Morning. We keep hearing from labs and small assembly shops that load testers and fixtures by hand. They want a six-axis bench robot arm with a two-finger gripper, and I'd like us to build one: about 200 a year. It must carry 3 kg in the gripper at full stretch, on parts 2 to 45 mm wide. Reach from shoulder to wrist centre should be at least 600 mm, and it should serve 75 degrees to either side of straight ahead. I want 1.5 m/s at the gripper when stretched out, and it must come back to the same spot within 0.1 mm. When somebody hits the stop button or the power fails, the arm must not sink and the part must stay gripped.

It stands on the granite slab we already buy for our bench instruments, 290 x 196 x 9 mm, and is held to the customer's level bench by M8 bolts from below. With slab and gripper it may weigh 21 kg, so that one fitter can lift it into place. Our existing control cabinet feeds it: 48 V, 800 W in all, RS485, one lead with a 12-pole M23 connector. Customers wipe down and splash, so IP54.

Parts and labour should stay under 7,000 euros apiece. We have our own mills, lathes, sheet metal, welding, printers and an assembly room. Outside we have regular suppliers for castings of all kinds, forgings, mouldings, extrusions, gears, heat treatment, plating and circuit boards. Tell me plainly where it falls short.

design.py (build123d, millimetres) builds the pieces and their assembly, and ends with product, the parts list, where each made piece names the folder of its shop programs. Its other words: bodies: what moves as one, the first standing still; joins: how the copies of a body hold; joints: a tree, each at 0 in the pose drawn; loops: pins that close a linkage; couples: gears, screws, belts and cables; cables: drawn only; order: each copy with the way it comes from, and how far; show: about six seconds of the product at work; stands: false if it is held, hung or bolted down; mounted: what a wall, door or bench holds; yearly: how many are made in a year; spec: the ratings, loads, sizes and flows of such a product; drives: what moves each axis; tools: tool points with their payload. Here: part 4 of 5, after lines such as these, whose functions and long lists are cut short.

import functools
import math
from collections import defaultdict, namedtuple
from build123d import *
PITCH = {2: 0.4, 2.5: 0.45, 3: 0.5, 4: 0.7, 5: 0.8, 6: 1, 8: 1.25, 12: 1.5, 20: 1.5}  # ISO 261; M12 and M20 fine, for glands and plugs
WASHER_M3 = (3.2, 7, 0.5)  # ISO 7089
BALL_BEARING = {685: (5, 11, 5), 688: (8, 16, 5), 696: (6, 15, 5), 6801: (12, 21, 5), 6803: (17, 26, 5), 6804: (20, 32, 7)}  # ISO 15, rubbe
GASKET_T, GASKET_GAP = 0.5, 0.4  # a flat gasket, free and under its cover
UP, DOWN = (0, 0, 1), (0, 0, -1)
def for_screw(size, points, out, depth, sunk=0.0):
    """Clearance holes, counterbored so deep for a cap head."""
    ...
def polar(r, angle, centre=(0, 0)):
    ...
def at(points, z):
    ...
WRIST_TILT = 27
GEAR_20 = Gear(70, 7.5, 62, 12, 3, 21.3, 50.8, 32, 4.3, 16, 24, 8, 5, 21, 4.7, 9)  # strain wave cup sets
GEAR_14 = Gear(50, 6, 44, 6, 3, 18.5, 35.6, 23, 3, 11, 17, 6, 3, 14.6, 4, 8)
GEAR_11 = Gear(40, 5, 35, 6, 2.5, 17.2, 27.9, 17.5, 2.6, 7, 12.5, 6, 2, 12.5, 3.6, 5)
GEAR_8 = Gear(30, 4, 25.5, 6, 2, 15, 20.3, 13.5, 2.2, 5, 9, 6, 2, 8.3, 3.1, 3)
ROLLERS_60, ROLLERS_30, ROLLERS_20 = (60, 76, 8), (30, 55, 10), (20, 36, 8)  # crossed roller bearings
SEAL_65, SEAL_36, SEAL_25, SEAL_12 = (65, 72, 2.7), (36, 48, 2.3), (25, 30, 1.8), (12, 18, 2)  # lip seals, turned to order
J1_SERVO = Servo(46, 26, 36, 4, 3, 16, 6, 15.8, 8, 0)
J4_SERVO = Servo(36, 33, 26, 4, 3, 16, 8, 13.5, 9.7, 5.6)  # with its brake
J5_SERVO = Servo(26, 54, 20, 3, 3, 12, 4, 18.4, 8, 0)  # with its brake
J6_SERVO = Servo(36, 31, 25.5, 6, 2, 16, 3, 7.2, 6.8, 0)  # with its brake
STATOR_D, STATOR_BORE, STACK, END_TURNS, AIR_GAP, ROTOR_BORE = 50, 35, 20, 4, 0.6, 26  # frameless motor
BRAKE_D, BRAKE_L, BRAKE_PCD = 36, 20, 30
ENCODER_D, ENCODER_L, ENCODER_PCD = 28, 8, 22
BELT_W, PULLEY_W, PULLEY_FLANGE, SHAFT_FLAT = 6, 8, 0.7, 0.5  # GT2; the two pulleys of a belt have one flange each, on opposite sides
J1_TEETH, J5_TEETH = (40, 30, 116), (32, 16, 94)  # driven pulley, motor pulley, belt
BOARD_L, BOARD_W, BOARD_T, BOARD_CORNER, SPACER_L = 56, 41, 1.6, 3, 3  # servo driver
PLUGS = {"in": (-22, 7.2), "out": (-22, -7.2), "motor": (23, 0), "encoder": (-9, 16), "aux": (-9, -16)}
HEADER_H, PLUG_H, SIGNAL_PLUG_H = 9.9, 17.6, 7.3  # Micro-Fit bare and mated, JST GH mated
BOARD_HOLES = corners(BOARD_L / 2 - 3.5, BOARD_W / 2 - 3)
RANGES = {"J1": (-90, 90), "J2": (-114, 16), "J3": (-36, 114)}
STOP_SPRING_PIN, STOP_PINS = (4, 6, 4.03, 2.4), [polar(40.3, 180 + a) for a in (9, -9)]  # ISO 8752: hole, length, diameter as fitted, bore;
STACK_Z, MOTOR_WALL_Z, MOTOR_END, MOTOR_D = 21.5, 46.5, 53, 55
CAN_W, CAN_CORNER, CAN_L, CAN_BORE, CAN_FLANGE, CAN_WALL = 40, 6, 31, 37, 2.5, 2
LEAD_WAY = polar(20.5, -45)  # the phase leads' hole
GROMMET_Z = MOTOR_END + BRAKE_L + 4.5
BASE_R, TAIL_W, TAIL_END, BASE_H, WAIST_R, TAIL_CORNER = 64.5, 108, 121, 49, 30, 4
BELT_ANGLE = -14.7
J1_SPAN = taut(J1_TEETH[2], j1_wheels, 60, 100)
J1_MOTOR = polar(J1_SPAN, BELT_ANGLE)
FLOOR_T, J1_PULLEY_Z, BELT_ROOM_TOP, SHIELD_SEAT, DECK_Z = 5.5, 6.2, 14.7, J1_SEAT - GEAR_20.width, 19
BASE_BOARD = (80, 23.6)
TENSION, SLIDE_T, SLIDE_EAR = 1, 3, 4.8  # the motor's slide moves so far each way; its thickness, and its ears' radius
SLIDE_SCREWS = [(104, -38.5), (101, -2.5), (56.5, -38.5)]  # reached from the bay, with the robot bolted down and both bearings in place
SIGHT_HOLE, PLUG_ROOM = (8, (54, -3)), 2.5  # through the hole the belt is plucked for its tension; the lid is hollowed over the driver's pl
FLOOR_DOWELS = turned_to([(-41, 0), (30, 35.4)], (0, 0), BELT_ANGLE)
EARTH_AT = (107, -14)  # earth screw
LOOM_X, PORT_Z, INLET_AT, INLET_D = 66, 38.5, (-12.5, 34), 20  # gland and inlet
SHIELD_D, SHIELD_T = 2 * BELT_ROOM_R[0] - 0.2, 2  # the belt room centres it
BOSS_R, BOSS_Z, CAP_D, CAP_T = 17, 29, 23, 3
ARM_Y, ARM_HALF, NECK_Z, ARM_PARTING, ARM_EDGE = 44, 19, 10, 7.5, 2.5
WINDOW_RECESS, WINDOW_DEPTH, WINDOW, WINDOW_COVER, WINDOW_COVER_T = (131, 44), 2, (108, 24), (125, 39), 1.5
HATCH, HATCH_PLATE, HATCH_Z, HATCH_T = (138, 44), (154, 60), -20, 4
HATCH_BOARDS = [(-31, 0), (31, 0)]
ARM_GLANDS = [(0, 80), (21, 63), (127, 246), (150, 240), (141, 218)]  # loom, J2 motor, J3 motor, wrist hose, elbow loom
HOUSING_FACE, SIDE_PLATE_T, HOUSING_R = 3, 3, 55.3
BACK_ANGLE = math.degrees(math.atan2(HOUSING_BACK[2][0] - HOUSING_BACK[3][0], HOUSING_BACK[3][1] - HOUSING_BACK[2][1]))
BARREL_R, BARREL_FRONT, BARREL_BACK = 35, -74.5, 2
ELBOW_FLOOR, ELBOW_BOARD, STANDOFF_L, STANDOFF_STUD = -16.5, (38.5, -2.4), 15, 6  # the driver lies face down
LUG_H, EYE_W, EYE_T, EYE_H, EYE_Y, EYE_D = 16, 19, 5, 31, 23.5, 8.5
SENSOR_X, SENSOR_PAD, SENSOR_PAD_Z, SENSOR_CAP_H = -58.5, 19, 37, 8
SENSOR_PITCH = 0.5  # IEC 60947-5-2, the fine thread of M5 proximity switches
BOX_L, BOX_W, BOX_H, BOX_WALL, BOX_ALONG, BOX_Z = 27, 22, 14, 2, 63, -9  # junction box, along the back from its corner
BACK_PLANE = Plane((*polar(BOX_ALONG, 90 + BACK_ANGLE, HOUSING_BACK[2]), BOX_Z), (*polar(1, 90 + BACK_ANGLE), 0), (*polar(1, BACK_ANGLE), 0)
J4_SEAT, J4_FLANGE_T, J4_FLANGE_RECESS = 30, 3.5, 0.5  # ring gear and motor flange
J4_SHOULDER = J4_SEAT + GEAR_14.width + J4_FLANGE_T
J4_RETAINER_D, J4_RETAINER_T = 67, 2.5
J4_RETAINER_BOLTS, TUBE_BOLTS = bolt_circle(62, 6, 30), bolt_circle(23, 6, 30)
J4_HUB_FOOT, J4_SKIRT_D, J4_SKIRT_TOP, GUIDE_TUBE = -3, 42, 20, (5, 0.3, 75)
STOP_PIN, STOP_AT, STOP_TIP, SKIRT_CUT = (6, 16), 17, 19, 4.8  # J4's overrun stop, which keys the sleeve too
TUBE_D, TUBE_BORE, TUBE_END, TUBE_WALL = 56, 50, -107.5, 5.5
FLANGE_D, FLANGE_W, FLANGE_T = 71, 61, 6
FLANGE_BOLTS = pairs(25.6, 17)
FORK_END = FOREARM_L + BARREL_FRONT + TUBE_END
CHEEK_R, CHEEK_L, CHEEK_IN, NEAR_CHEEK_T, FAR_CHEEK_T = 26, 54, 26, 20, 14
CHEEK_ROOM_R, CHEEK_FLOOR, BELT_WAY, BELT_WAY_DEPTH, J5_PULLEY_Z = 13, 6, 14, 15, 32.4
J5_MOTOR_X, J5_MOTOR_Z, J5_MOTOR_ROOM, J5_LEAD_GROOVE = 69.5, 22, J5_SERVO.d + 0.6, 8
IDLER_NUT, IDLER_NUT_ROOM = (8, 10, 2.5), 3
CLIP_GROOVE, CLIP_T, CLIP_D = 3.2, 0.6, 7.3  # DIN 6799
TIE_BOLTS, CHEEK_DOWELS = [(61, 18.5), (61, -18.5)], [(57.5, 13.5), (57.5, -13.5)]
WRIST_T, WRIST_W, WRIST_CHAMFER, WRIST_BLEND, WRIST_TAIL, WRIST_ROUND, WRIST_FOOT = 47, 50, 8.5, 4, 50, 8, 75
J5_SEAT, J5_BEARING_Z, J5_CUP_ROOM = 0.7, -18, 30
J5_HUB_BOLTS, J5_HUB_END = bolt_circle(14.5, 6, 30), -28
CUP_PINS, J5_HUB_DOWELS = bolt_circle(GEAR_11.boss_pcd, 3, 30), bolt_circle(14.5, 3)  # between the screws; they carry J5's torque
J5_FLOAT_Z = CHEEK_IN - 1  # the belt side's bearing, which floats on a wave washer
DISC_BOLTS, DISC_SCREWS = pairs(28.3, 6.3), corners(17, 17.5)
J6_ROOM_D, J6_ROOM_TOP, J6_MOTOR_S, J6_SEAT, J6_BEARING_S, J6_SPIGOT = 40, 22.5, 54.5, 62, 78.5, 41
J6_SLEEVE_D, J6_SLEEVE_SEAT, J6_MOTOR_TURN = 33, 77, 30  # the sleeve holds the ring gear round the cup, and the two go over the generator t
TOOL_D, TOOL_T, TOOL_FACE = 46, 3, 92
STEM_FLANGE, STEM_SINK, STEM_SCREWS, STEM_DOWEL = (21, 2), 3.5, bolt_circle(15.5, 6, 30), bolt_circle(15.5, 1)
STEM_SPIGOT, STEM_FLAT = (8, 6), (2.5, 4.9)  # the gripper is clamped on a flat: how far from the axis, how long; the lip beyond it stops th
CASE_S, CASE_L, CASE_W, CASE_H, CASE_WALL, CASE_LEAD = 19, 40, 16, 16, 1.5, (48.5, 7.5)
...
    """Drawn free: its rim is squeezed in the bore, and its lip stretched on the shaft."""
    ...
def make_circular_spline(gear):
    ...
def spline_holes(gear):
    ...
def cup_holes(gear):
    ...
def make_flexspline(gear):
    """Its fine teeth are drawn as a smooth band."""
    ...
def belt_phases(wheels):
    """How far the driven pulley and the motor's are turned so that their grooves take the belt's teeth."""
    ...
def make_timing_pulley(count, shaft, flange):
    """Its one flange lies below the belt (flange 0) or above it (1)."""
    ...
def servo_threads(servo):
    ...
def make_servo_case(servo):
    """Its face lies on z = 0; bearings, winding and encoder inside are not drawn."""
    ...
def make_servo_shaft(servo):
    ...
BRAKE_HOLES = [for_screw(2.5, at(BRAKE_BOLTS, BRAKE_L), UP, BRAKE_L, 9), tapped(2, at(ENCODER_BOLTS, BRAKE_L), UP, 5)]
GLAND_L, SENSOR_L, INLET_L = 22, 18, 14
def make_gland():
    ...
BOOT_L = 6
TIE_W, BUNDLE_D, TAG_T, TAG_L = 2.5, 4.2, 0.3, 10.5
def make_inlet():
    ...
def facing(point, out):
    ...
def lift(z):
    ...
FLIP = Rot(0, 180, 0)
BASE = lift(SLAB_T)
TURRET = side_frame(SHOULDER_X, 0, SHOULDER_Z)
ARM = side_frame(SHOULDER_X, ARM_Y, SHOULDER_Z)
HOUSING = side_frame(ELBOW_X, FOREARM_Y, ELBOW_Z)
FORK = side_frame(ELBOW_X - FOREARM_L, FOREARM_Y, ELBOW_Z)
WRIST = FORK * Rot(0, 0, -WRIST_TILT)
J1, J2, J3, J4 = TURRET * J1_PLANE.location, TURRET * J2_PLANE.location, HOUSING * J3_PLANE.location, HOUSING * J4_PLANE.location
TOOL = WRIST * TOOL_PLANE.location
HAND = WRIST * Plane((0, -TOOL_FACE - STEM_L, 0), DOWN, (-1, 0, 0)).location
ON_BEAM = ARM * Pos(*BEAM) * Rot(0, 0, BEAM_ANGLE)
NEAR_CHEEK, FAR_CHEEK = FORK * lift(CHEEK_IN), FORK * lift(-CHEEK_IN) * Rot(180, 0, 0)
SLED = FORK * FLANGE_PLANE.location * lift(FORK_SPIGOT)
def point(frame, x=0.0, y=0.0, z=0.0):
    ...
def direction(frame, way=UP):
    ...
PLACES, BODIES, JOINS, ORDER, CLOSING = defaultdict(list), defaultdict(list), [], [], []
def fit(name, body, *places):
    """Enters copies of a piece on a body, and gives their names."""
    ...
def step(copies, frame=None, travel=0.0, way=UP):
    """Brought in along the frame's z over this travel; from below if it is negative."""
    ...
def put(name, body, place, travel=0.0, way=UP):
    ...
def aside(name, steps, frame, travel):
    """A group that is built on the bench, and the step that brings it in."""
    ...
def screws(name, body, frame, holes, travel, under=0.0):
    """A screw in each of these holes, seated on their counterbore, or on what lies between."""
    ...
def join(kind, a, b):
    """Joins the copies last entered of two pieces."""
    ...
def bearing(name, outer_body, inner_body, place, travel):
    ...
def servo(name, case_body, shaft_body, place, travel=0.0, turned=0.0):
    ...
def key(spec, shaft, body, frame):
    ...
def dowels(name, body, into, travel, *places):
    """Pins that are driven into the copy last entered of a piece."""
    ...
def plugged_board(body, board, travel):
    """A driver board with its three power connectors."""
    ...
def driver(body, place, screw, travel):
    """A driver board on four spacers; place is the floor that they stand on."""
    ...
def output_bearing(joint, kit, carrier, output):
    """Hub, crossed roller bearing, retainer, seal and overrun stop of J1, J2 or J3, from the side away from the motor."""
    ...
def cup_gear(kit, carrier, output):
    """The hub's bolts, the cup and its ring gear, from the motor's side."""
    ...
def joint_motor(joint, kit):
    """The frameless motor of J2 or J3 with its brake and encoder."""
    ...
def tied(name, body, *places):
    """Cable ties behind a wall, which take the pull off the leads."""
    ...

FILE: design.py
def fit_base():
    belt = BASE * Rot(0, 0, BELT_ANGLE) * lift(J1_PULLEY_Z)
    shaft_turn, motor_turn = belt_phases(J1_WHEELS)
    shaft, slide = BASE * Rot(0, 0, BELT_ANGLE + shaft_turn), BASE * Pos(*J1_MOTOR, DECK_Z)
    lid, shield, earth = BASE * lift(BASE_H + GASKET_GAP), J1 * lift(GEAR_20.width), BASE * Pos(*EARTH_AT, DECK_Z) * Rot(0, 0, -90)
    drive = [put("Motor slide", "base", slide), servo("J1 motor", "base", "J1 rotor", slide * lift(SLIDE_T) * Rot(0, 0, BELT_ANGLE) * FLIP, -20, -motor_turn),
             screws("Sunk screw M3x8", "base", slide, SLIDE_HOLES[0], 20)]
    steps = [put("Base", "base", BASE), *output_bearing("J1", J1, "base", "turret"), aside("J1 drive", drive, BASE, 50),
             put("Gland", "base", BASE * facing(BASE_HOLES[-2].points[0], (0, 1, 0)), 15), put("Inlet", "base", BASE * facing(BASE_HOLES[-1].points[0], (1, 0, 0)), 15),
             *driver("base", BASE * Pos(*BASE_BOARD, DECK_Z) * Rot(0, 0, 180), "Pan screw M2.5x10", 45),
             put("Lid gasket", "base", BASE * lift(BASE_H), 12), put("Base lid", "base", lid, 12), screws("Button screw M3x10", "base", lid, BASE_LID_HOLES, 15),
             step(fit("Turret", "turret", TURRET), BASE, 25), put("Shoulder cap", "turret", TURRET * lift(BOSS_Z - CAP_T), 8), *cup_gear(J1, "base", "turret"),
             put("Earth tag", "base", earth, 35), put("Button screw M3x8", "base", earth * lift(TAG_T), 40)]
    CLOSING.extend([{"put": fit("Bay lid", "base", lid), "path": [[12, 0, 0], [0, 0, 15]]}, screws("Button screw M3x10", "base", lid, BAY_LID_HOLES, 15)])
    join("glue", "Shoulder cap", "Turret")
    join("glue", "Inlet", "Base")  # thread sealant
    # The shaft goes in and comes out with all that it carries: the outer rings of its bearings slide in hub and floor plate.
    generator = [put("J1 shaft", "J1 input", shaft), key(J1_KEY, GEAR_20.shaft, "J1 input", shaft), put("Wave generator 20", "J1 input", shaft * lift(J1_COLLAR[1]), 40),
                 bearing("Bearing 696", "turret", "J1 input", BASE * lift(J1_TOP_BEARING), 10),
                 aside("shield", [put("Grease shield", "base", shield), put("Input seal", "base", shield * lift(SHIELD_T) * FLIP, -6)], shield, 25),
                 put("Pulley 40", "J1 input", shaft * lift(J1_PULLEY_Z), -20), bearing("Bearing 688", "base", "J1 input", BASE * lift(FLOOR_BEARING_Z), -10)]
    clamps = [BASE * Pos(*p, DECK_Z + SLIDE_T) for p in SLIDE_SCREWS]
    steps += [aside("J1 input", generator, BASE, -60), screws("Button screw M3x14", "base", shield, SHIELD_HOLES[0], 35),
              put("J1 belt", "base", belt * lift((PULLEY_W - BELT_W) / 2), -20), put("Pulley 30", "J1 rotor", belt * Pos(J1_SPAN, 0) * Rot(0, 0, motor_turn), -20),
              aside("floor", [put("Floor plate", "base", BASE), dowels("Dowel 3x10", "base", "Floor plate", 15, *(BASE * Pos(*p) for p in FLOOR_DOWELS)),
                              put("Floor washer", "base", BASE * lift(FLOOR_STEPS[0][1]), 10)], BASE, -12),
              screws("Cap screw M3x8", "base", BASE, FLOOR_HOLES[0], 15), put("Foot gasket", "base", BASE * lift(GASKET_GAP - GASKET_T), -8),
              step(fit("Washer M3", "base", *clamps), BASE, 35), step(fit("Cap screw M3x8", "base", *(place * lift(WASHER_M3[2]) for place in clamps)), BASE, 40),
              put("Sight plug", "base", BASE * Pos(*SIGHT_HOLE[1], DECK_Z), 35)]
    join("press", "Sight plug", "Base")
    join("press", "Input seal", "Grease shield")
    join("glue", "Pulley 30", "J1 motor shaft")
    for kind, piece in (("glue", "Wave generator 20"), ("glue", "Pulley 40"), ("press", "Bearing 688 inner ring"), ("press", "Bearing 696 inner ring")):
        join(kind, piece, "J1 shaft")
    return [put("Slab", "base", Pos()), aside("base", steps, BASE, 20), screws("Sunk screw M6x20", "base", Pos(), SLAB_HOLES[0], 25)]


def fit_upper_arm():
    arm, plate, cover = "upper arm", ON_BEAM * lift(HATCH_Z - GASKET_GAP - HATCH_T), ON_BEAM * lift(ARM_HALF - WINDOW_DEPTH + GASKET_GAP)
    casting = [put("Upper arm", arm, ARM), *output_bearing("J2", J2, arm, "turret"), *output_bearing("J3", J3, arm, "elbow"),
               *(put("Gland", arm, ARM * facing((*p, HATCH_Z), DOWN), 15) for p in ARM_GLANDS)]
    boards = [put("Driver plate", arm, plate), *(s for p in HATCH_BOARDS for s in driver(arm, plate * Pos(*p, HATCH_T), "Pan screw M2.5x8", 15))]
    CLOSING.extend([put("Hatch gasket", arm, ON_BEAM * lift(HATCH_Z - GASKET_T), -8), aside("arm drivers", boards, plate, -30), screws("Button screw M3x10", arm, plate, DRIVER_PLATE_HOLES[0], 15),
                    put("Arm gasket", arm, cover * lift(-GASKET_GAP), 8), put("Arm cover", arm, cover, 8), screws("Pan screw M2x6", arm, cover, WINDOW_COVER_HOLES[0], 12)])
    return [aside("upper arm", casting, J2, 20), *cup_gear(J2, arm, "turret"), *joint_motor("J2", J2)]


def fit_elbow():
    plate, lug, box = HOUSING * lift(HOUSING_FACE + GASKET_GAP), HOUSING * LUG_PLANE.location, HOUSING * BACK_PLANE.offset(GASKET_GAP).location
    floor = HOUSING * Pos(*ELBOW_BOARD, ELBOW_FLOOR) * Rot(0, 0, 90 + BACK_ANGLE)
    board = floor * lift(STANDOFF_L + BOARD_T) * Rot(180, 0, 0)
    ties = [box * Plane(p, head, inward).offset(BOX_WALL).location for p, head, inward in ((BOX_HOSE, (0, 1, 0), (-1, 0, 0)), (BOX_LOOM, (-1, 0, 0), (0, 1, 0)))]
    JOINS.extend([f"Hose tie-{k}", "Junction box-1", "glue"] for k in (1, 2))  # bedded in the sealant that closes the holes
    steps = [put("Elbow housing", "elbow", HOUSING, 25), *cup_gear(J3, "upper arm", "elbow"), *joint_motor("J3", J3),
             step(fit("Standoff", "elbow", *(floor * Pos(*p) for p in BOARD_HOLES)), floor, 60), put("Cable lug", "elbow", lug, 20), screws("Cap screw M3x16", "elbow", lug, LUG_HOLES[0], 40),
             put("Hose boot", "elbow", lug * EYE_PLANE.location * Pos(0, EYE_Y), -10)]
    join("press", "Hose boot", "Cable lug")
    CLOSING.extend([put("Box gasket", "elbow", box * lift(-GASKET_GAP), 10), aside("junction box", [put("Junction box", "elbow", box), tied("Hose tie", "elbow", *ties)], box, 10),
                    screws("Cap screw M2x10", "elbow", box, BOX_HOLES[0], 22), plugged_board("elbow", board, -60), screws("Pan screw M2.5x6", "elbow", floor * lift(STANDOFF_L), DRIVER_HOLES[0], 45),
                    put("Side gasket", "elbow", plate * lift(-GASKET_GAP), 40), put("Side plate", "elbow", plate, 40), screws("Pan screw M2x8", "elbow", plate, SIDE_PLATE_HOLES[0], 40)])
    return steps


def fit_forearm_roll():
    gear, flange, motor = J4 * lift(J4_SEAT), J4 * lift(J4_SEAT + GEAR_14.width), J4 * lift(J4_SHOULDER) * FLIP
    cap, tube_screws = HOUSING * Pos(SENSOR_X, 0, SENSOR_PAD_Z), for_screw(3, at(TUBE_BOLTS, TUBE_BACK), DOWN, TUBE_WALL)
    drive = [servo("J4 motor", "elbow", "J4 rotor", motor), put("J4 motor flange", "elbow", flange, -20), screws("Sunk screw M3x8", "elbow", flange, J4_FLANGE_HOLES[1], 20),
             put("Wave generator 14", "J4 rotor", gear * lift(GEAR_14.width - 0.3) * FLIP, 15)]
    output = [put("J4 hub", "forearm", J4), put("Flexspline 14", "forearm", gear, 15), screws("Cap screw M3x8", "forearm", gear, cup_holes(GEAR_14), 35),
              put("Guide tube", "forearm", J4 * lift(J4_HUB_FOOT), 45), bearing("J4 bearing", "elbow", "forearm", J4, -18)]
    unit = [put("J4 sleeve", "elbow", J4), aside("J4 output", output, J4, -80), put("Circular spline 14", "elbow", gear, 50), aside("J4 drive", drive, J4, 55),
            screws("Button screw M3x16", "elbow", flange, for_screw(3, at(ring_bolts(GEAR_14), J4_FLANGE_T), UP, 0), 55)]
    steps = [aside("J4 unit", unit, J4, -80),
             aside("J4 retainer", [put("J4 retainer", "elbow", J4), put("J4 seal", "elbow", J4 * lift(-J4_RETAINER_T), -8)], J4, -10),
             screws("Button screw M2.5x8", "elbow", J4, J4_RETAINER_HOLES[0], 15), put("Grey ring", "elbow", J4, -10),
             put("Forearm tube", "forearm", J4, -15), screws("Cap screw M3x12", "forearm", J4, tube_screws, 115),
             put("Pull dowel", "elbow", HOUSING * facing((BARREL_FRONT + STOP_AT, STOP_TIP, 0), (0, 1, 0)), 45),
             put("Home sensor", "elbow", HOUSING * Pos(SENSOR_X, 0, J4_SKIRT_D / 2 + 1), 20), put("Sensor cap", "elbow", cap, 10), screws("Pan screw M2x6", "elbow", cap, SENSOR_CAP_HOLES[0], 16)]
    join("glue", "Wave generator 14", "J4 motor shaft")
    join("glue", "Guide tube", "J4 hub")
    join("press", "J4 bearing inner ring", "J4 hub")
    join("press", "J4 seal", "J4 retainer")
    join("glue", "Grey ring", "J4 retainer")  # weak retaining compound, which lets go by hand when warm
    join("press", "Pull dowel", "Elbow housing")
    join("glue", "Home sensor", "Elbow housing")  # screwed in to 1 mm from its mark, with thread lock
    return steps


def fit_tool_roll():
    gear, motor = TOOL * lift(J6_SEAT) * FLIP, TOOL * lift(J6_MOTOR_S) * Rot(0, 0, J6_MOTOR_TURN)
    drive = [put("J6 housing", "wrist", TOOL), servo("J6 motor", "wrist", "J6 rotor", motor, -15, -J6_MOTOR_TURN), screws("Cap screw M2x6", "wrist", TOOL, J6_HOUSING_HOLES[2], 35),
             put("Wave generator 8", "J6 rotor", gear, -32)]
    output = [put("J6 bearing cap", "wrist", TOOL), bearing("J6 bearing", "wrist", "tool", TOOL * lift(J6_BEARING_S), -12), put("J6 seal", "wrist", TOOL * lift(DISC_END) * FLIP, -6),
              put("Tool flange", "tool", TOOL, 15), put("J6 clamp disc", "tool", TOOL, -8), put("Flexspline 8", "tool", gear, 8), screws("Cap screw M2x8", "tool", gear, cup_holes(GEAR_8), 30),
              put("J6 sleeve", "wrist", TOOL, -32), put("Circular spline 8", "wrist", gear, 10), screws("Cap screw M2x8", "wrist", gear, spline_holes(GEAR_8), 12)]
    bolts = for_screw(3, at(DISC_BOLTS, WRIST_FOOT), DOWN, 0)
    steps = [aside("J6 drive", drive, TOOL, 57), screws("Cap screw M2.5x10", "wrist", TOOL, J6_HOUSING_HOLES[1], 15), aside("J6 output", output, TOOL, 32),
             screws("Button screw M3x16", "wrist", TOOL, bolts, 137), step(fit("Nut M3", "wrist", *(TOOL * Pos(x, y, DISC_END) * Rot(0, 0, 90 * (abs(x) > abs(y))) for x, y in DISC_BOLTS)), TOOL, 8)]
    join("glue", "Wave generator 8", "J6 motor shaft")
    join("press", "J6 bearing inner ring", "Tool flange")
    join("press", "J6 seal", "J6 bearing cap")
    return steps


def fit_wrist():
    gear, tail, case = WRIST * lift(J5_SEAT), WRIST * WRIST_BACK.location, WRIST * WRIST_FRONT.location
    grommet = case * Plane(CASE_HOLES[1].points[0], UP, (0, 1, 0)).location
    cup, shaft = FORK * lift(J5_SEAT), FORK * Rot(0, 0, belt_phases(J5_WHEELS)[0])
    hub = [put("J5 hub", "forearm", FORK), dowels("Dowel 2x6", "forearm", "J5 hub", -10, *(FORK * Pos(*p, J5_HUB_END - 3) for p in J5_HUB_DOWELS)),
           put("Flexspline 11", "forearm", cup, 8), screws("Cap screw M2x6", "forearm", cup, cup_holes(GEAR_11), 30),
           dowels("Spring pin", "forearm", "J5 hub", 30, *(FORK * Pos(*p, J5_BOSS - 3.2) for p in CUP_PINS))]
    JOINS.extend([pin, "Flexspline 11-1", "press"] for pin in hub[-1]["put"])
    trunnion = [put("J5 trunnion", "wrist", WRIST), put("J5 shaft", "J5 input", shaft, 35)]
    for z, travel in zip(INPUT_BEARINGS, (-16, 18)):
        trunnion.append(bearing("Bearing 685", "wrist", "J5 input", FORK * lift(z), travel))
        join("press", "Bearing 685 inner ring", "J5 shaft")
    trunnion.append(put("Wave generator 11", "J5 input", shaft * lift(J5_SEAT), -12))
    steps = [put("Wrist body", "wrist", WRIST), *fit_tool_roll(), aside("J5 cup", hub, FORK, 60), bearing("Bearing 6804", "wrist", "forearm", FORK * lift(-WRIST_W / 2), -14),
             put("Circular spline 11", "wrist", gear, 30), aside("J5 input", trunnion, FORK, 30), screws("Cap screw M2.5x16", "wrist", WRIST, TRUNNION_HOLES[0], 50),
             put("Tail cover", "wrist", tail, 8), screws("Pan screw M2x5", "wrist", tail, TAIL_COVER_HOLES[0], 10),
             put("Lead seal", "wrist", case * Pos(J6_LEAD_S, 0) * Rot(0, 0, 180), 8),
             aside("wrist case", [put("Wrist case", "wrist", case), put("Wrist grommet", "wrist", grommet, 8), tied("Lead tie", "wrist", grommet * lift(-CASE_BOSS[1] - CASE_WALL - 1.5 - TIE_W) * Rot(0, 0, 180))], case, 15),
             screws("Pan screw M2x5", "wrist", case, CASE_HOLES[0], 25)]
    join("press", "Wrist grommet", "Wrist case")
    join("press", "Lead seal", "Wrist body")  # it shuts the J6 motor's room; the case is only a cover
    join("glue", "Wave generator 11", "J5 shaft")
    join("glue", "Bearing 6804 outer ring", "Wrist body")  # with its inner ring clamped, this bearing alone locates the wrist along J5
    return aside("wrist", steps, FORK, 12)

def fit_fork():
    arm, belt, (shaft_turn, motor_turn) = "forearm", FORK * lift(J5_PULLEY_Z), belt_phases(J5_WHEELS)
    motor, board = FORK * Pos(*J5_MOTOR, J5_MOTOR_Z) * Rot(0, 0, 180), SLED * SLED_PLANE.location * lift(SPACER_L) * Rot(0, 0, 180)
    near, far, flange, idler = NEAR_CHEEK * lift(NEAR_SEAT + GASKET_GAP), FAR_CHEEK * lift(FAR_SEAT + GASKET_GAP), FORK * FLANGE_PLANE.location, belt * Pos(*IDLER_AT)
    steps = [put("Fork", arm, FORK), servo("J5 motor", arm, "J5 rotor", motor, -75, motor_turn - 180), screws("Sunk screw M3x8", arm, FORK, J5_MOTOR_HOLES[0], 30),
             put("Pulley 16", "J5 rotor", belt * Pos(*J5_MOTOR) * Rot(0, 0, motor_turn), 12),
             *(dowels("Dowel 3x8", arm, "Fork", 12, *(FORK * facing((*p, way * (CHEEK_IN - 4)), (0, 0, way)) for p in CHEEK_DOWELS)) for way in (1, -1))]
    cheek = [put("Belt cheek", arm, NEAR_CHEEK), put("Wave washer", arm, FORK * lift(WASHER_Z), -10), bearing("Bearing 6803", arm, "wrist", FORK * lift(J5_FLOAT_Z), -10),
             put("Idler nut", arm, NEAR_CHEEK * Pos(*IDLER_AT, IDLER_NUT_ROOM - IDLER_NUT[2]), -8), step(fit("Idler sleeve", arm, idler) + fit("Idler roller", "J5 idler", idler), idler, 18),
             put("Button screw M3x14", arm, idler * lift(PULLEY_W), 22), put("Slot patch", arm, NEAR_CHEEK * lift(-GASKET_T), -8),
             {"put": fit("J5 belt", arm, belt * lift((PULLEY_W - BELT_W) / 2)), "in_place": "threaded"}]  # one end is tucked under the cheek's roof, and slips over the open side of the motor's pulley
    steps += [put("Far cheek", arm, FAR_CHEEK, 12), fit_wrist(), screws("Cap screw M2.5x8", arm, FAR_CHEEK, FAR_CHEEK_HOLES[3], 20), aside("belt cheek", cheek, FORK, 20),
              screws("Cap screw M4x65", arm, FAR_CHEEK, FAR_CHEEK_HOLES[1], 80), put("Pulley 32", "J5 input", belt * Rot(0, 0, shaft_turn), 18),
              put("Pulley clip", "J5 input", FORK * lift(CLIP_Z), -6, (1, 0, 0)),
              put("Oval gasket", arm, near * lift(-GASKET_GAP), 8), put("Oval cover", arm, near, 8), screws("Button screw M2.5x6", arm, near, OVAL_HOLES[0]._replace(points=OVAL_HOLES[0].points[1:]), 12),
              screws("Button screw M2.5x5", arm, near, OVAL_HOLES[0]._replace(points=OVAL_HOLES[0].points[:1]), 12),
              put("Oval gasket", arm, far * lift(-GASKET_GAP), 8), put("Oval cover", arm, far, 8), screws("Button screw M2.5x6", arm, far, OVAL_HOLES[0], 12),
              put("Board sled", arm, SLED, 8), screws("Cap screw M2.5x8", arm, SLED, SLED_HOLES[0], 80),
              plugged_board(arm, board, 25), screws("Tapping screw 2.2x6.5", arm, board, DRIVER_HOLES[0], 30)]
    join("glue", "Pulley 16", "J5 motor shaft")
    join("glue", "Slot patch", "Belt cheek")
    steps = [aside("fork", steps, flange, -80)]
    for x, y in FLANGE_BOLTS:  # each comes in from the side, and then along its hole; the tube keeps the nuts from turning
        bolt = flange * Pos(x, y) * Rot(0, 0, math.degrees(math.atan2(y, x)))
        for name, place, way in (("Button screw M2.5x16", bolt * lift(-FLANGE_T) * Rot(180, 0, 0), -18), ("Nut M2.5", bolt * lift(FLANGE_T) * Rot(0, 0, 30), 6)):
            steps.append({"put": fit(name, arm, place), "path": [direction(bolt, (0, 0, way)), direction(bolt, (40, 0, 0))]})
    return steps


HAND_SIDES = {"far": HAND, "near": HAND * FLIP}
LINK_Z = FINGER_T / 2 + 0.1
CRANK_AT = polar(CRANK, CRANK_OPEN, INNER_PIVOT)
FINGER_PINS = [FINGER_AT, polar(LINK_L, LINK_OPEN, OUTER_PIVOT)]
GRIP_MOTOR_AT = HAND * Plane((0, GRIP_MOTOR_Y, 0), (1, 0, 0), (0, 1, 0)).location


def fit_finger(side):
    """A finger on its two pairs of links."""
    frame, finger, crank, link = HAND_SIDES[side], side + " finger", side + " crank", side + " link"
    pad = frame * Pos(*FINGER_AT) * ROD_PLANE.location * Plane((FINGER_ROD[0] + PAD_GROOVE - PAD_T, PAD_Y, 0), DOWN, (1, 0, 0)).location
    steps = [put("Finger", finger, frame * Pos(*FINGER_AT, -FINGER_T / 2)), put("Finger pad", finger, pad, -8), screws("Pan screw M2x4", finger, pad, PAD_HOLES[0], 10),
             put("Pad facing", finger, pad * lift(-FACING_T), -5)]
    join("glue", "Pad facing", "Finger pad")
    for name, body, pivot, end in (("Crank link", crank, INNER_PIVOT, FINGER_PINS[0]), ("Outer link", link, OUTER_PIVOT, FINGER_PINS[1])):
        pins = [("Pin 2.5x10", end, 10), ("Pin 2.5x16", pivot, 16), ("Pin 2.5x10", CRANK_AT, 10)][:2 + (body == crank)]
        plates = [frame * Pos(*pivot, z) * Rot(0, 0, LINK_OPEN) for z in (-LINK_Z - LINK_T, LINK_Z)]
        steps += [put(name, body, plates[0], -8), *(put(pin, body, frame * Pos(*p, -length / 2), 20) for pin, p, length in pins)]
        JOINS.extend([pin["put"][0], f"{name}-{len(PLACES[name]) + k}", "press"] for pin in steps[-len(pins):] for k in (0, 1))
        steps.append(put(name, body, plates[1], 8))
    ORDER.append({"group": finger, "steps": steps})
    return ["@" + finger]


def fit_gripper():
    cover, stem, clamp = HAND * FLIP, TOOL * lift(TOOL_FACE), HAND * lift(-STEM_FLAT[0] - CLAMP_T)
    nut = [servo("Grip motor", "tool", "grip screw", GRIP_MOTOR_AT), put("Gripper nut", "grip nut", HAND * Pos(0, CRANK_AT[1]), 12, (0, 1, 0)),
           put("Thrust stirrup", "tool", HAND * Rot(0, 90, 0) * lift(-STIRRUP_T / 2), 15)]
    works = [*nut, step(fit_finger("far"), HAND, 12, (1, 0, 0)), step(fit_finger("near"), HAND, -12, (1, 0, 0))]
    hand = [put("Gripper body", "tool", HAND), aside("gripper works", works, HAND, -22), put("Gripper plug", "tool", HAND, -12), put("Gripper cover", "tool", cover, 10),
            screws("Button screw M3x8", "tool", cover, HAND_COVER_HOLES[0], 12)]
    join("press", "Gripper plug", "Gripper body")
    # To change the gripper, the two screws of its clamp come out, and the two of its cover for the plug; the stem's screws then lie free.
    return [dowels("Dowel 2x6", "tool", "Tool flange", 12, stem * Pos(*STEM_DOWEL[0], STEM_NECK[0] - 6)), put("Gripper stem", "tool", stem, 12),
            screws("Cap screw M2x6", "tool", stem, STEM_HOLES[0], 25), aside("gripper", hand, TOOL, 10), put("Stem clamp", "tool", clamp, -10),
            screws("Button screw M3x10", "tool", clamp, CLAMP_HOLES, 15)]


for stage in (fit_base, fit_upper_arm, fit_elbow, fit_forearm_roll, fit_fork, fit_gripper):
    ORDER.extend(stage())
ORDER.extend(CLOSING)


# ---------------------------------------------------------------- what is made and what is bought

YELLOW, BLACK = "#ffac0f paint", "#141414 paint"
MADE = {  # material and finish: pieces
    ("cast iron", YELLOW): ["Base"],
    ("ductile iron", YELLOW): ["Turret"],
    ("aluminium A356", YELLOW): ["Upper arm", "Elbow housing", "Fork"],
    ("mild steel S235", YELLOW): ["Base lid", "Bay lid"],
    ("mild steel S235", "blackened steel"): ["Floor plate", "Motor slide", "J1 stop", "J2 stop", "J3 stop", "Idler nut"],
    ("steel C45", "blackened steel"): ["Joint hub", "Bearing retainer", "Stop ring", "J4 hub", "Rotor shaft", "J1 shaft"],
    ("stainless steel 303", "stainless steel"): ["J5 hub", "J5 shaft", "J6 clamp disc"],
    ("alloy steel 42CrMo4", "nickel"): ["Gripper stem", "Stem clamp", "Crank link", "Outer link", "Finger", "Thrust stirrup"],  # bought quenched and tempered
    ("stainless steel 304", "stainless steel"): ["Guide tube", "Grease shield"],
    ("aluminium 6061-T6", "aluminium"): ["Motor plate", "Motor housing", "J4 sleeve", "J4 motor flange", "J4 retainer", "J5 trunnion", "J6 sleeve"],
    ("aluminium 6061-T6", YELLOW): ["Shoulder cap", "Forearm tube", "Belt cheek", "Far cheek", "Oval cover", "Wrist body", "J6 housing", "J6 bearing cap", "Tool flange"],
    ("aluminium 6061-T6", "#a9a6a1 paint"): ["Motor cover"],
    ("aluminium 6061-T6", "#6b6865 paint"): ["Grey ring"],
    ("aluminium 6061-T6", BLACK): ["Gripper body", "Gripper cover"],
    ("aluminium 5052-H32", YELLOW): ["Side plate", "Driver plate", "Tail cover"],
    ("aluminium 5052-H32", BLACK): ["Arm cover"],
    ("aluminium 1050-H14", "aluminium"): ["Stop buffer"],
    ("phosphor bronze", "bronze"): ["Gripper nut"],
    ("PA12", YELLOW): ["Cable lug", "Sensor cap", "Junction box"],
    ("PA12", BLACK): ["Wrist case"],
    ("PA12", "#66625e paint"): ["Finger pad"],
    ("PA12", "white plastic"): ["Board sled"],
    ("rubber NBR", "#5c5956 rubber"): ["Pad facing"],
    ("rubber NBR", "black rubber"): ["Foot gasket", "Lid gasket", "Arm gasket", "Hatch gasket", "Motor gasket", "Side gasket", "Box gasket", "Oval gasket", "Slot patch"],
    ("FR4", "green"): ["Driver board"],
}


def threads(*groups):
    return [{"male": False, "d": h.size, "pitch": h.pitch, "from": list(p), "to": list(Vector(p) - Vector(h.out) * h.depth)} for h in groups for p in h.points]


def stud(d, z0, z1, pitch=None):
    return {"male": True, "d": d, "pitch": pitch or PITCH[d], "from": [0, 0, z0], "to": [0, 0, z1]}


def bought(what, material, finish, grams, **more):
    return {"bought": what, "material": material, "finish": finish, "grams": grams, **more}


PIECES = {name: {"folder": name.lower().replace(" ", "_"), "material": material, "finish": finish} for (material, finish), names in MADE.items() for name in names}

STANDARDS = {"Cap screw": "ISO4762", "Button screw": "ISO7380", "Pan screw": "ISO7045", "Sunk screw": "ISO10642", "Tapping screw": "TAPPING", "Nut": "ISO4032", "Washer": "ISO7089",
             "Dowel": "ISO2338", "Pin": "ISO2338"}
for name in PLACES:
    kind, _, size = name.rpartition(" ")
    if kind in STANDARDS:
        PIECES[name] = {"bought": f"{STANDARDS[kind]} {size}", "finish": "zinc steel"}
for number in BALL_BEARING:
    for ring in ("outer", "inner"):
        PIECES[f"Bearing {number} {ring} ring"] = {"bought": f"BEARING {number}"}
for joint, (d, od, width), load, grams in (("Joint", ROLLERS_60, 8.68, (48, 42)), ("J4", ROLLERS_30, 8.36, (71, 49)), ("J6", ROLLERS_20, 3.1, (23, 17))):
    for ring, mass in zip(("outer", "inner"), grams):
        PIECES[f"{joint} bearing {ring} ring"] = bought(f"crossed roller bearing {d} x {od} x {width}, {load} kN", "bearing steel", "ground steel", mass)
for joint, (d, od, width), grams in (("Joint", SEAL_65, 3), ("J4", SEAL_36, 2), ("J6", SEAL_25, 0.5), ("Input", SEAL_12, 0.3)):
    PIECES[f"{joint} seal"] = bought(f"slim rotary lip seal {d} x {od} x {width}, nbr", "rubber NBR", "black rubber", grams)
for size, rating, grams in ((20, "high-torque type, 160 to 1, 52 N m at 2000 rpm, 64 average, 120 peak", (130, 56, 84)), (14, "100 to 1, 7.8 N m", (45, 18, 27)),
                            (11, "100 to 1, 5 N m at 2000 rpm, 8.9 average, 11 peak", (25, 10, 15)), (8, "100 to 1, 2.4 N m", (13, 5, 7))):
    for part, material, mass in zip(("Circular spline", "Flexspline", "Wave generator"), ("cast iron", "alloy steel", "bearing steel"), grams):
        PIECES[f"{part} {size}"] = bought(f"strain wave reducer, cup component set {size}, {rating}", material, "bright steel", mass)
for joint, unit, rating, grams in (("J1", J1_SERVO, "0.25 N m, 5000 rpm, 1.9 ohm, 1.2 mH, 16 poles", (176, 8)),
                                   ("J4", J4_SERVO, "0.1 N m, 5000 rpm, hollow shaft, spring-applied brake 0.12 N m 12 V 4 W", (132, 8)),
                                   ("J5", J5_SERVO, "0.06 N m, 9000 rpm, spring-applied brake 0.06 N m 12 V 3 W", (148, 7)),
                                   ("J6", J6_SERVO, "0.04 N m, 6000 rpm, with its own driver, spring-applied brake 0.05 N m 12 V 3 W", (130, 2))):
    what = f"brushless servo motor {unit.d} x {unit.length} with {'single' if unit is J4_SERVO else 'multi'}-turn absolute encoder, 48 V, {rating}"
    PIECES[f"{joint} motor"] = bought(what, "steel", "black steel", grams[0], threads=threads(servo_threads(unit)))
    PIECES[f"{joint} motor shaft"] = bought(what, "steel", "bright steel", grams[1])
for joint, teeth, grams in (("J1", J1_TEETH, (9, 6)), ("J5", J5_TEETH, (7, 1.6))):
    PIECES[f"{joint} belt"] = bought(f"timing belt round-tooth 2 mm, 6 wide, endless, {2 * teeth[2]} long, {teeth[2]} teeth", "rubber", "black rubber", 1.6, flexible=True)
    for count, mass in zip(teeth, grams):
        PIECES[f"Pulley {count}"] = bought(f"timing pulley GT2, {count} teeth, 6 mm belt, one flange, without hub, D bore", "aluminium 6061", "aluminium", mass)
FRAMELESS = f"frameless torque motor {STATOR_D} x {STACK}, bore {ROTOR_BORE}, 48 V, 0.6 N m"
BRAKE, ENCODER = "spring-applied brake 0.55 N m, 12 V 6.5 W, bore 8, 36 x 20", "absolute multi-turn kit encoder 28 x 8, bore 8, RS485"
GEAR_MOTOR = "micro servo gear motor 22 x 10 x 17, steel gears, with its own driver and encoder, RS485, 12 V 0.4 A, 1 W, 100 rpm idle, 0.12 N m rated, 0.3 for a second, hardened Tr 4 x 0.5 lead screw with collar and domed tip"
IDLER = "smooth belt idler on ball bearings, 11 x 7.4, with sleeve, bore 3"
PIECES |= {
    "Slab": bought("granite slab 290 x 196 x 9, sawn and drilled", "granite", "#dcd5ca stone", 1370),
    "Motor stator": bought(FRAMELESS, "laminated silicon steel, copper", "copper", 150),
    "Motor rotor": bought(FRAMELESS, "steel ring with neodymium magnets", "nickel", 66),
    "Brake": bought(BRAKE, "steel", "zinc steel", 112, threads=threads(BRAKE_HOLES[1])),
    "Brake disc": bought(BRAKE, "steel", "black steel", 10),
    "Encoder": bought(ENCODER, "PBT", "black plastic", 9),
    "Encoder hub": bought(ENCODER, "steel", "bright steel", 6),
    "Grip motor": bought(GEAR_MOTOR, "steel", "zinc steel", 13),
    "Grip motor shaft": bought(GEAR_MOTOR, "steel", "bright steel", 2.4, threads=[stud(LEAD_SCREW, SCREW_COLLAR[2], LEAD_SCREW_L, SCREW_LEAD)]),
    "Idler roller": bought(IDLER, "bearing steel", "bright steel", 3.6),
    "Idler sleeve": bought(IDLER, "steel", "bright steel", 1.1),
    "Wave washer": bought("wave spring washer for a 26 mm bearing, 25.6 x 21.4 x 0.3, 40 N", "spring steel", "bright steel", 0.365, flexible=True),
    "Floor washer": bought("wave spring washer for a 16 mm bearing, 15.6 x 12.8 x 0.2, 20 N", "spring steel", "bright steel", 0.098, flexible=True),
    "Stop pin": bought("slotted spring pin ISO 8752 4 x 6, heavy duty, 5.6 kN in single shear", "spring steel", "black steel", 0.38),
    "Pull dowel": bought("hardened dowel pin with a pulling thread ISO 8735 6 x 16", "steel", "ground steel", 3),
    "Spring pin": bought("coiled spring pin ISO 8748, heavy, 2 x 6, 1.75 kN in single shear", "spring steel", "black steel", 0.12, flexible=True),
    "Home sensor": bought("inductive sensor M5 x 0.5, 18 long, 10 to 30 V", "stainless steel", "stainless steel", 3, threads=[stud(5, 0, SENSOR_L, SENSOR_PITCH)]),
    "Inlet": bought("panel plug M23, 12 poles, 60 V 8 A a pole, keyed, M20 x 1.5 to screw in", "brass", "nickel", 36, threads=[stud(INLET_D, 0, -8)]),
    "Bus connector": bought("Micro-Fit 3.0 connector, upright header with its plug, 2 x 3 poles, 8.5 A", "pa6", "black plastic", 1.6),
    "Motor connector": bought("Micro-Fit 3.0 connector, upright header with its plug, 3 poles, 8.5 A", "pa6", "black plastic", 0.9),
    "Standoff": bought("hexagon standoff M2.5 x 15, male and female, 5 across flats", "brass", "nickel", 2.6, threads=[stud(2.5, 0, -STANDOFF_STUD), *threads(STANDOFF_THREAD)]),
    "Gland": {"bought": "GLAND M12", "finish": "black plastic"},
    "Grommet": bought("rubber grommet for a 6 mm hole, 6 x 4, 1.5 mm panel", "rubber", "black rubber", 0.23, flexible=True),
    "Wrist grommet": bought("silicone membrane grommet for a 6 mm hole, 2.3 mm panel, pierced for leads of 2.2, 1.3 and 1.3", "silicone", "light grey rubber", 0.27, flexible=True),
    "Lead seal": bought("rubber sealing insert for a 10 mm hole, with holes for leads of 2.2, 1.3 and 1.3", "rubber", "black rubber", 0.37, flexible=True),
    "Sight plug": bought("rubber blanking plug for an 8 mm hole", "rubber", "black rubber", 0.27, flexible=True),
    "Gripper plug": bought("servo plug, 4 poles, keyed, 2 A, with strain relief, moulded on its 2.2 mm lead", "TPE", "black rubber", 0.36, flexible=True),
    "Hose boot": bought("rubber end boot for a 7 mm hose, in an 8.5 mm hole, with holes for two leads of 2.2 and two of 1.3", "rubber", "black rubber", 0.55, flexible=True),
    "Hose tie": bought("nylon cable tie, 2.5 wide, drawn shut on 6", "pa6", "black plastic", 0.1),
    "Lead tie": bought("nylon cable tie, 2.5 wide, drawn shut on 4.2", "pa6", "black plastic", 0.1),
    "Earth tag": bought("solder tag M3, straight", "brass", "tin", 0.1),
    "Pulley clip": {"bought": f"DIN6799 {CLIP_GROOVE}", "finish": "black steel"},
    "Key 3x10": bought("parallel key DIN6885 A 3 x 3 x 10, steel C45", "steel C45", "bright steel", 0.66),
    "Key 2x8": bought("parallel key DIN6885 A 2 x 2 x 8, steel C45", "steel C45", "bright steel", 0.24),
    "Spacer": bought("round spacer M2.5 x 3, bore 2.7, outside 5, nylon", "pa6", "natural white nylon", 0.05),
}


# ---------------------------------------------------------------- motion

def hinge(name, on, moves, frame, turns=None, way=UP):
    return {"name": name, "type": "hinge", "on": on, "moves": moves, "at": point(frame), "axis": direction(frame, way), **({"range": turns} if turns else {})}


GRIP_STROKE = polar(CRANK, CRANK_OPEN)[1] - polar(CRANK, CRANK_OPEN + LINK_SWING)[1]
GRIP_TURN = round(GRIP_STROKE / SCREW_LEAD * 360)
JOINTS = [
    hinge("J1", "base", "turret", J1, list(RANGES["J1"]), DOWN), hinge("J1 input", "base", "J1 input", J1, way=DOWN), hinge("J1 rotor", "base", "J1 rotor", BASE * Pos(*J1_MOTOR, DECK_Z)),
    hinge("J2", "turret", "upper arm", J2, list(RANGES["J2"])), hinge("J2 rotor", "upper arm", "J2 rotor", J2 * lift(STACK_Z)),
    hinge("J3", "upper arm", "elbow", J3, list(RANGES["J3"])), hinge("J3 rotor", "upper arm", "J3 rotor", J3 * lift(STACK_Z)),
    hinge("J4", "elbow", "forearm", J4, [-90, 90]), hinge("J4 rotor", "elbow", "J4 rotor", J4 * lift(J4_SHOULDER)),
    hinge("J5", "forearm", "wrist", FORK, [-10 - WRIST_TILT, 190 - WRIST_TILT], DOWN), hinge("J5 input", "wrist", "J5 input", FORK * lift(TRUNNION_Z), way=DOWN),
    hinge("J5 rotor", "forearm", "J5 rotor", FORK * Pos(*J5_MOTOR), way=DOWN), hinge("J5 idler", "forearm", "J5 idler", FORK * Pos(*IDLER_AT, J5_PULLEY_Z + PULLEY_W / 2), way=DOWN),
    hinge("J6", "wrist", "tool", TOOL * lift(J6_BEARING_S), [-90, 90]), hinge("J6 rotor", "wrist", "J6 rotor", TOOL * lift(J6_MOTOR_S)),
    hinge("grip", "tool", "grip screw", GRIP_MOTOR_AT, [0, GRIP_TURN]),
    {"name": "grip nut", "type": "slide", "on": "tool", "moves": "grip nut", "at": point(HAND, 0, CRANK_AT[1]), "axis": direction(HAND, (0, -1, 0))},
]
LOOPS = []
for side, frame in HAND_SIDES.items():
    JOINTS += [hinge(side + " crank", "tool", side + " crank", frame * Pos(*INNER_PIVOT)), hinge(side + " link", "tool", side + " link", frame * Pos(*OUTER_PIVOT)),
               hinge(side + " finger", side + " crank", side + " finger", frame * Pos(*FINGER_PINS[0]))]
    LOOPS += [{"between": ["grip nut", side + " crank"], "type": "slot", "at": point(frame, *CRANK_AT), "axis": direction(frame), "along": direction(frame, (1, 0, 0))},
              {"between": [side + " finger", side + " link"], "at": point(frame, *FINGER_PINS[1]), "axis": direction(frame)}]


def geared(follows, drive, ratio, size, copy=1):
    return {"follows": follows, "drive": drive, "ratio": ratio, "between": [f"Wave generator {size}-{copy}", f"Flexspline {size}-{copy}"], "unit": True}


def belted(joint, teeth):
    return {"follows": joint + " rotor", "drive": joint + " input", "between": [f"Pulley {teeth[1]}-1", f"Pulley {teeth[0]}-1"], "belt": joint + " belt-1"}


COUPLES = [geared("J1 input", "J1", -160, 20), belted("J1", J1_TEETH), geared("J2 rotor", "J2", 160, 20, 2), geared("J3 rotor", "J3", -160, 20, 3), geared("J4 rotor", "J4", -100, 14),
           geared("J5 input", "J5", 100, 11), belted("J5", J5_TEETH), geared("J6 rotor", "J6", -100, 8),
           {"follows": "J5 idler", "drive": "J5 rotor", "between": ["Idler roller-1", f"Pulley {J5_TEETH[1]}-1"], "belt": "J5 belt-1", "crossed": True},
           {"follows": "grip nut", "drive": "grip", "ratio": SCREW_LEAD / 360, "between": ["Gripper nut-1", "Grip motor shaft-1"]}]
DRIVES = [
    {"joint": "J1", "by": ["J1 motor-1", "J1 motor shaft-1"], "rated": 34, "peak": 95, "speed": 140},
    {"joint": "J2", "by": ["Motor stator-1", "Motor rotor-1"], "rated": 57, "peak": 120, "speed": 140, "brake": True},
    {"joint": "J3", "by": ["Motor stator-2", "Motor rotor-2"], "rated": 57, "peak": 120, "speed": 140, "brake": True},
    {"joint": "J4", "by": ["J4 motor-1", "J4 motor shaft-1"], "rated": 7, "peak": 19, "speed": 240, "brake": True},
    {"joint": "J5", "by": ["J5 motor-1", "J5 motor shaft-1"], "rated": 7, "peak": 11, "speed": 240, "brake": True},
    {"joint": "J6", "by": ["J6 motor-1", "J6 motor shaft-1"], "rated": 2.4, "peak": 4.8, "speed": 300, "brake": True},
    {"joint": "grip", "by": ["Grip motor-1", "Grip motor shaft-1"], "rated": 0.12, "peak": 0.3, "speed": 600},
]


# ---------------------------------------------------------------- cables

def via(body, frame, *spots):
    """Stations of a cable in this frame: x, y, z and, where it matters, the direction."""
    return [(body, point(frame, *s[:3]), direction(frame, s[3:]) if s[3:] else None) for s in spots]


def cable(d, finish, *stations):
    through = []
    for k, (body, here, way) in enumerate(stations):
        ahead = [(Vector(b[1]) - Vector(a[1])).normalized() for a, b in zip(stations[max(k - 1, 0):k + 1], stations[max(k, 1):k + 2])]
        through.append([body, here, way or [round(v, 4) for v in sum(ahead, Vector()).normalized()]])
    return {"d": d, "finish": finish, "through": through}


def board_body(board):
    return next(b for b, members in BODIES.items() if f"Driver board-{board}" in members)


def plug(board, name):
    return via(board_body(board), PLACES["Driver board"][board - 1], (*PLUGS[name], BOARD_T + (SIGNAL_PLUG_H if name in ("encoder", "aux") else PLUG_H)))[0]


def from_plug(board, name, d, heading, angle):
    """A lead leaves a power plug upright, and bends so far toward this heading on the board, on three diameters' radius."""
    top = PLACES["Driver board"][board - 1] * Pos(*PLUGS[name], BOARD_T + PLUG_H) * Rot(0, 0, heading)
    bend = [(polar(3 * d, 180 - a, (3 * d, 0)), polar(1, 90 - a)) for a in range(0, angle + 1, 15)]
    return via(board_body(board), top, *((x, 0, z, dx, 0, dz) for (x, z), (dx, dz) in bend))


def to_plug(*bend):
    return [(body, here, [-v for v in way]) for body, here, way in from_plug(*bend)[::-1]]


def through_gland(k, outward=1):
    """The two ends of an arm gland, in the order in which the cable passes them."""
    return via("upper arm", ARM, *[(*ARM_GLANDS[k], z, 0, 0, -outward) for z in (HATCH_Z + 8, HATCH_Z - GLAND_L)][::outward])


def to_gland(k, outward=1):
    return through_gland(k, outward)[0 if outward > 0 else 1]


WORLD, BOX, CASE = Pos(), PLACES["Junction box"][0], WRIST * WRIST_FRONT.location
DRIVER_4, DRIVER_5 = PLACES["Driver board"][3:]
RUBBER, GREY, RED, BLUE = "black rubber", "grey plastic", "#d8261c plastic", "#1238b4 plastic"
EYE, INLET = PLACES["Hose boot"][0], BASE * Pos(PLUG_FACE - 8, *INLET_AT)
BASE_GLAND = via("base", BASE, (LOOM_X, LOOM_FACE, PORT_Z, 0, 1, 0), (LOOM_X, LOOM_FACE + GLAND_L, PORT_Z, 0, 1, 0))
CABLES = [
    # base: J1's branch, the control rail and the bus to its driver; the three other branches, the control rail, the bus and the gripper's cores into the loom
    *(cable(2, colour, *via("base", INLET, (0, 3, z)), *via("base", BASE, way), *to_plug(1, "in", 2, heading, 90))
      for colour, z, way, heading in ((RED, 6, (106, 1, 44), 105), (RUBBER, 4, (104, 1, 43), 90), (BLUE, 2, (102, -1, 42), 75))),
    cable(4, RED, *via("base", INLET, (0, -1, 1)), *via("base", BASE, (99, 0, 36), (92, 9, 36), (80, 23, 37), (LOOM_X, LOOM_FACE - 8, PORT_Z, 0, 1, 0)), BASE_GLAND[0]),
    cable(2, BLUE, *from_plug(1, "out", 2, 0, 90), *via("base", BASE, (90, 32, 46), (LOOM_X + 2, LOOM_FACE - 8, PORT_Z, 0, 1, 0)), BASE_GLAND[0]),
    cable(1.5, GREY, plug(1, "aux"), *via("base", BASE, (83, 39, 34), (70, 39, 36), (LOOM_X + 1, LOOM_FACE - 8, PORT_Z - 2, 0, 1, 0)), BASE_GLAND[0]),
    cable(2.6, RUBBER, *from_plug(1, "motor", 2.6, 90, 105), *via("base", BASE, (57, 8, 47), (*polar(J1_SERVO.d / 2, 150, J1_MOTOR), 40))),
    cable(1.5, GREY, plug(1, "encoder"), *via("base", BASE, (*polar(J1_SERVO.d / 2, 70, J1_MOTOR), 37))),
    cable(2, "#3c9a2c plastic", *via("base", INLET, (0, -2, -4)), *via("base", BASE, (108.5, -17, 27), (EARTH_AT[0], EARTH_AT[1] - TAG_L, DECK_Z + TAG_T))),
    # the loom has 460 between its glands, and needs about 420 at the ends of J1 and J2
    cable(LOOM_D, RUBBER, *BASE_GLAND, *via("base", WORLD, (92, 150, 38), (85, 218, 32)), *via("upper arm", WORLD, (33, 239, 51), (3, 219, 97), (-7, 185, 136), (-17, 142, 174)), *through_gland(0, -1)),
    # upper arm: a branch to each driver and one on to the elbow; the control rail and the bus through both drivers, and on to the elbow and the wrist
    cable(3, RED, to_gland(0, -1), *via("upper arm", ON_BEAM, (-76, 8, 2), (-62, 7, 7)), plug(2, "in")),
    cable(2, RED, to_gland(0, -1), *via("upper arm", ON_BEAM, (-77, 6, 4), (-52, 4, 10), (-5, 7, 8)), plug(3, "in")),
    cable(2, RED, to_gland(0, -1), *via("upper arm", ON_BEAM, (-78, 3, 4), (-50, -2, 11), (10, -12, 10), (60, -15, 7), (88, -18, -1)), to_gland(4)),
    cable(2, BLUE, plug(2, "out"), *via("upper arm", ON_BEAM, (-40, -6, 7), (-4, 3, 7)), plug(3, "in")),
    cable(2, BLUE, plug(3, "out"), *via("upper arm", ON_BEAM, (22, -9, 6), (50, -12, 5), (88, -15, -1)), to_gland(4)),
    cable(3, BLUE, plug(3, "out"), *via("upper arm", ON_BEAM, (22, -6, 8), (54, -7, 7), (84, -8, 0), (110, -9, -2)), to_gland(3)),
    cable(1.5, GREY, to_gland(0, -1), *via("upper arm", ON_BEAM, (-78, 11, 2), (-50, 14, 8), (10, 14, 8), (60, 10, 5), (108, -3, 1)), to_gland(3)),
    *(cable(d, colour, plug(2, name), *via("upper arm", ON_BEAM, (x, y, z), (-58, y, z), (-78, -17, z - 5)), to_gland(1))
      for name, d, colour, x, y, z in (("motor", 2.6, RUBBER, -22, -13, 7), ("encoder", 1.2, GREY, -42, 0, 6), ("aux", 1.2, GREY, -46, -18, 3))),
    *(cable(d, colour, plug(3, name), *via("upper arm", ON_BEAM, (x, y, high), (76, y, 2), (104, 11, z)), to_gland(2))
      for name, d, colour, x, y, high, z in (("motor", 2.6, RUBBER, 62, 3, 6, -1), ("encoder", 1.2, GREY, 36, 15, 0, 2), ("aux", 1.2, GREY, 40, -9, 0, 2))),
    cable(4, RUBBER, *through_gland(1), *via("upper arm", WORLD, (-12, 107, 170), (-1, 107, 138)), *via("upper arm", J2, (CAN_W / 2 + 2, 0, GROMMET_Z, -1, 0, 0), (ENCODER_D / 2, 0, GROMMET_Z, -1, 0, 0))),
    cable(4, RUBBER, *through_gland(2), *via("upper arm", WORLD, (102, 121, 382), (140, 124, 418)), *via("upper arm", J3, (CAN_W / 2 + 2, 0, GROMMET_Z, -1, 0, 0), (ENCODER_D / 2, 0, GROMMET_Z, -1, 0, 0))),
    *(cable(2.6, RED, *via("upper arm", kit, (16.2, -1, GROMMET_Z), (14.6, -8, GROMMET_Z), (*LEAD_WAY, GROMMET_Z - 8, 0, 0, -1), (*LEAD_WAY, STACK_Z + STACK + END_TURNS, 0, 0, -1))) for kit in (J2, J3)),
    *(cable(1.2, GREY, *via("upper arm", kit, (16.2, 1, GROMMET_Z), (14.8, 6, MOTOR_END + BRAKE_L))) for kit in (J2, J3)),
    # elbow: its loom, the J4 motor, the home sensor's hose, the lead through the guide tube, the J5 motor
    cable(HOSE_D, RUBBER, *through_gland(4), *via("upper arm", WORLD, (132, 122, 350), (178, 108, 405)), *via("elbow", WORLD, (176, 68, 460)), *via("elbow", BOX, (*BOX_LOOM, 0, 1, 0), (BOX_LOOM[0], BOX_LOOM[1] + 3, BOX_LOOM[2], 0, 1, 0))),
    cable(3, RED, *via("elbow", BOX, (BOX_LOOM[0], BOX_LOOM[1] + 3, BOX_LOOM[2], 0, 1, 0), (-3, 0, 0, 0, 0, -1)),
          *via("elbow", DRIVER_4, (19.5, 23, 9.5), (12.5, 12, 10), (5.5, 8, 11), (-1, 7, 15)), *to_plug(4, "in", 3, 0, 165)),
    cable(HOSE_D, RUBBER, *via("elbow", HOUSING, (SENSOR_X, 0, J4_SKIRT_D / 2 + 1 + SENSOR_L, 0, 0, 1), (SENSOR_X, 0, SENSOR_PAD_Z + SENSOR_CAP_H, 0, 0, 1)),
          *via("elbow", WORLD, (50, -70, 443), (90, -45, 473), (133, -9, 501)), *via("elbow", BOX, (*BOX_HOSE, -1, 0, 0), (BOX_HOSE[0] - 3, *BOX_HOSE[1:], -1, 0, 0))),
    cable(1.2, GREY, *via("elbow", BOX, (BOX_HOSE[0] - 3, *BOX_HOSE[1:], -1, 0, 0), (1, 0, 0, 0, 0, -1)), *via("elbow", DRIVER_4, (25, 25, 9), (28, 16, 10), (17, 6, 5), (1, -8, 13)), plug(4, "aux")),
    *(cable(d, colour, *start, *via("elbow", DRIVER_4, *way), *via("elbow", HOUSING, (5, y, z, -1, 0, 0), (BARREL_FRONT + J4_SHOULDER + J4_SERVO.length, y, z, -1, 0, 0)))
      for start, d, colour, y, z, way in ((from_plug(4, "motor", 2, 90, 180), 2, RUBBER, 3, -6, [(22, 10, 13.5), (19, 3, 10), (18, -7.5, 8.5), (17.5, -19.5, 7)]),
                                          ([plug(4, "encoder")], 1.2, GREY, 0, -7.5, [(-2, 6, 9), (7, -7, 10)]), ([plug(4, "aux")], 1.2, GREY, -3, -6, [(7, -27, 7)]))),

    cable(3, RED, *from_plug(4, "out", 3, 25, 165), *via("elbow", DRIVER_4, (-3.5, -0.5, 15.5), (1.5, -4, 11), (7, -10, 8), (10.5, -19.5, 4.5)), *via("elbow", HOUSING, (3, 0, -0.2, -1, 0, 0), (-3, 0, 0, -1, 0, 0)),
          *via("forearm", J4, (0, 0, TUBE_BACK, 0, 0, -1)), *via("forearm", DRIVER_5, (-47, -1, 7)), *to_plug(5, "in", 3, 225, 120)),
    cable(2.6, RUBBER, *from_plug(5, "motor", 2.6, 0, 150), *via("forearm", DRIVER_5, (58, 0, 16), (64, 0, 15)), *via("forearm", FORK, (J5_MOTOR_X + J5_SERVO.d / 2, 0, 4, -1, 0, 0))),
    *(cable(d, GREY, plug(5, name), *via("forearm", DRIVER_5, way), *via("forearm", FORK, (FORK_END, y, 7, -1, 0, 0), (J5_MOTOR_X + J5_SERVO.d / 2, y / 4, z, -1, 0, 0)))
      for name, d, y, z, way in (("encoder", 1.5, 8, -10, (4, 12, 15)), ("aux", 1.2, -8, -13, (4, -12, 15)))),
    # the hose to the eye, and from there the leads of J6 and of the gripper, which the boot holds fast. They hang in a wide bow:
    # J6's have 480 and the gripper's has 545, and drawn taut round the wrist at the worst ends of J4, J5 and J6 they need 450 and 522
    cable(LOOM_D, RUBBER, *through_gland(3), *via("upper arm", WORLD, (138, 122, 384), (158, 130, 441)), *via("elbow", WORLD, (116, 119, 482), (87, 74, 498)), *via("elbow", EYE, (0, 0, -BOOT_L, 0, 0, 1), (0, 0, 0, 0, 0, 1))),
    *(cable(d, colour, *via("elbow", EYE, *((*eye, z, 0, 0, 1) for z in (0, EYE_T))), *via("elbow", WORLD, *((x + u, y - u, z + v) for x, y, z in ((62, -28, 499), (19, -68, 474), (-42, -100, 441)))),
            *via("forearm", WORLD, *((x, y - u, z + v) for x, y, z in ((-148, -124, 405), (-227, -106, 399)))), *via("wrist", WORLD, (-270 - u, -66 - u, 402 + v)),
            *via("wrist", PLACES["Wrist grommet"][0], (u, v, 3, 0, 0, -1), (u, v, -6, 0, 0, -1)), *via("wrist", CASE, (41.5, -3.5 - v, CASE_LEAD[1] + u, -1, 0, 0)),
            *via("wrist", PLACES["Lead seal"][0], (u, v, 0.8, 0, 0, -1), (u, v, (J6_SERVO.d - WRIST_T) / 2, 0, 0, -1)))
      for (d, (u, v)), (_, eye), colour in zip(J6_LEADS, EYE_LEADS, (BLUE, RED, "#f0c419 plastic"))),
    cable(EYE_LEADS[3][0], RUBBER, *via("elbow", EYE, *((*EYE_LEADS[3][1], z, 0, 0, 1) for z in (0, EYE_T))), *via("elbow", WORLD, (62, -31, 494), (8, -80, 467), (-85, -138, 424)),
          *via("forearm", WORLD, (-197, -168, 379), (-264, -128, 349)), *via("tool", HAND, (-HAND_W / 2 - 2, *HAND_LEAD, 1, 0, 0))),
]


def copies(name, piece):
    return [place * piece for place in PLACES[name]]


if __name__ == "__main__":
    assembly = Compound(children=[
        *copies("Base", make_base()),  # Base
        *copies("Joint hub", make_joint_hub()),  # Joint hub
        *copies("Joint bearing outer ring", make_roller_ring(ROLLERS_60, inner=False)),  # Joint bearing outer ring
        *copies("Joint bearing inner ring", make_roller_ring(ROLLERS_60, inner=True)),  # Joint bearing inner ring
        *copies("Bearing retainer", make_bearing_retainer()),  # Bearing retainer
        *copies("Joint seal", make_lip_seal(SEAL_65)),  # Joint seal
        *copies("J1 stop", make_stop("J1")),  # J1 stop
        *copies("J2 stop", make_stop("J2")),  # J2 stop
        *copies("J3 stop", make_stop("J3")),  # J3 stop
        *copies("Stop buffer", make_stop_buffer()),  # Stop buffer
        *copies("Stop pin", make_spring_pin(STOP_SPRING_PIN)),  # Stop pin
        *copies("Stop ring", make_stop_ring()),  # Stop ring
        *copies("Bearing 688 outer ring", make_ball_ring(688, inner=False)),  # Bearing 688 outer ring
        *copies("Bearing 688 inner ring", make_ball_ring(688, inner=True)),  # Bearing 688 inner ring
        *copies("Bearing 696 outer ring", make_ball_ring(696, inner=False)),  # Bearing 696 outer ring
        *copies("Bearing 696 inner ring", make_ball_ring(696, inner=True)),  # Bearing 696 inner ring
        *copies("Motor slide", make_motor_slide()),  # Motor slide
        *copies("J1 motor", make_servo_case(J1_SERVO)),  # J1 motor
        *copies("J1 motor shaft", make_servo_shaft(J1_SERVO)),  # J1 motor shaft
        *copies("Pulley 30", make_timing_pulley(J1_TEETH[1], J1_SERVO.shaft, flange=0)),  # Pulley 30
        *copies("Gland", make_gland()),  # Gland
        *copies("Inlet", make_inlet()),  # Inlet
        *copies("Base lid", make_base_lid()),  # Base lid
        *copies("Turret", make_turret()),  # Turret
        *copies("Shoulder cap", make_shoulder_cap()),  # Shoulder cap
        *copies("Flexspline 20", make_flexspline(GEAR_20)),  # Flexspline 20
        *copies("Circular spline 20", make_circular_spline(GEAR_20)),  # Circular spline 20
        *copies("Driver board", make_driver_board()),  # Driver board
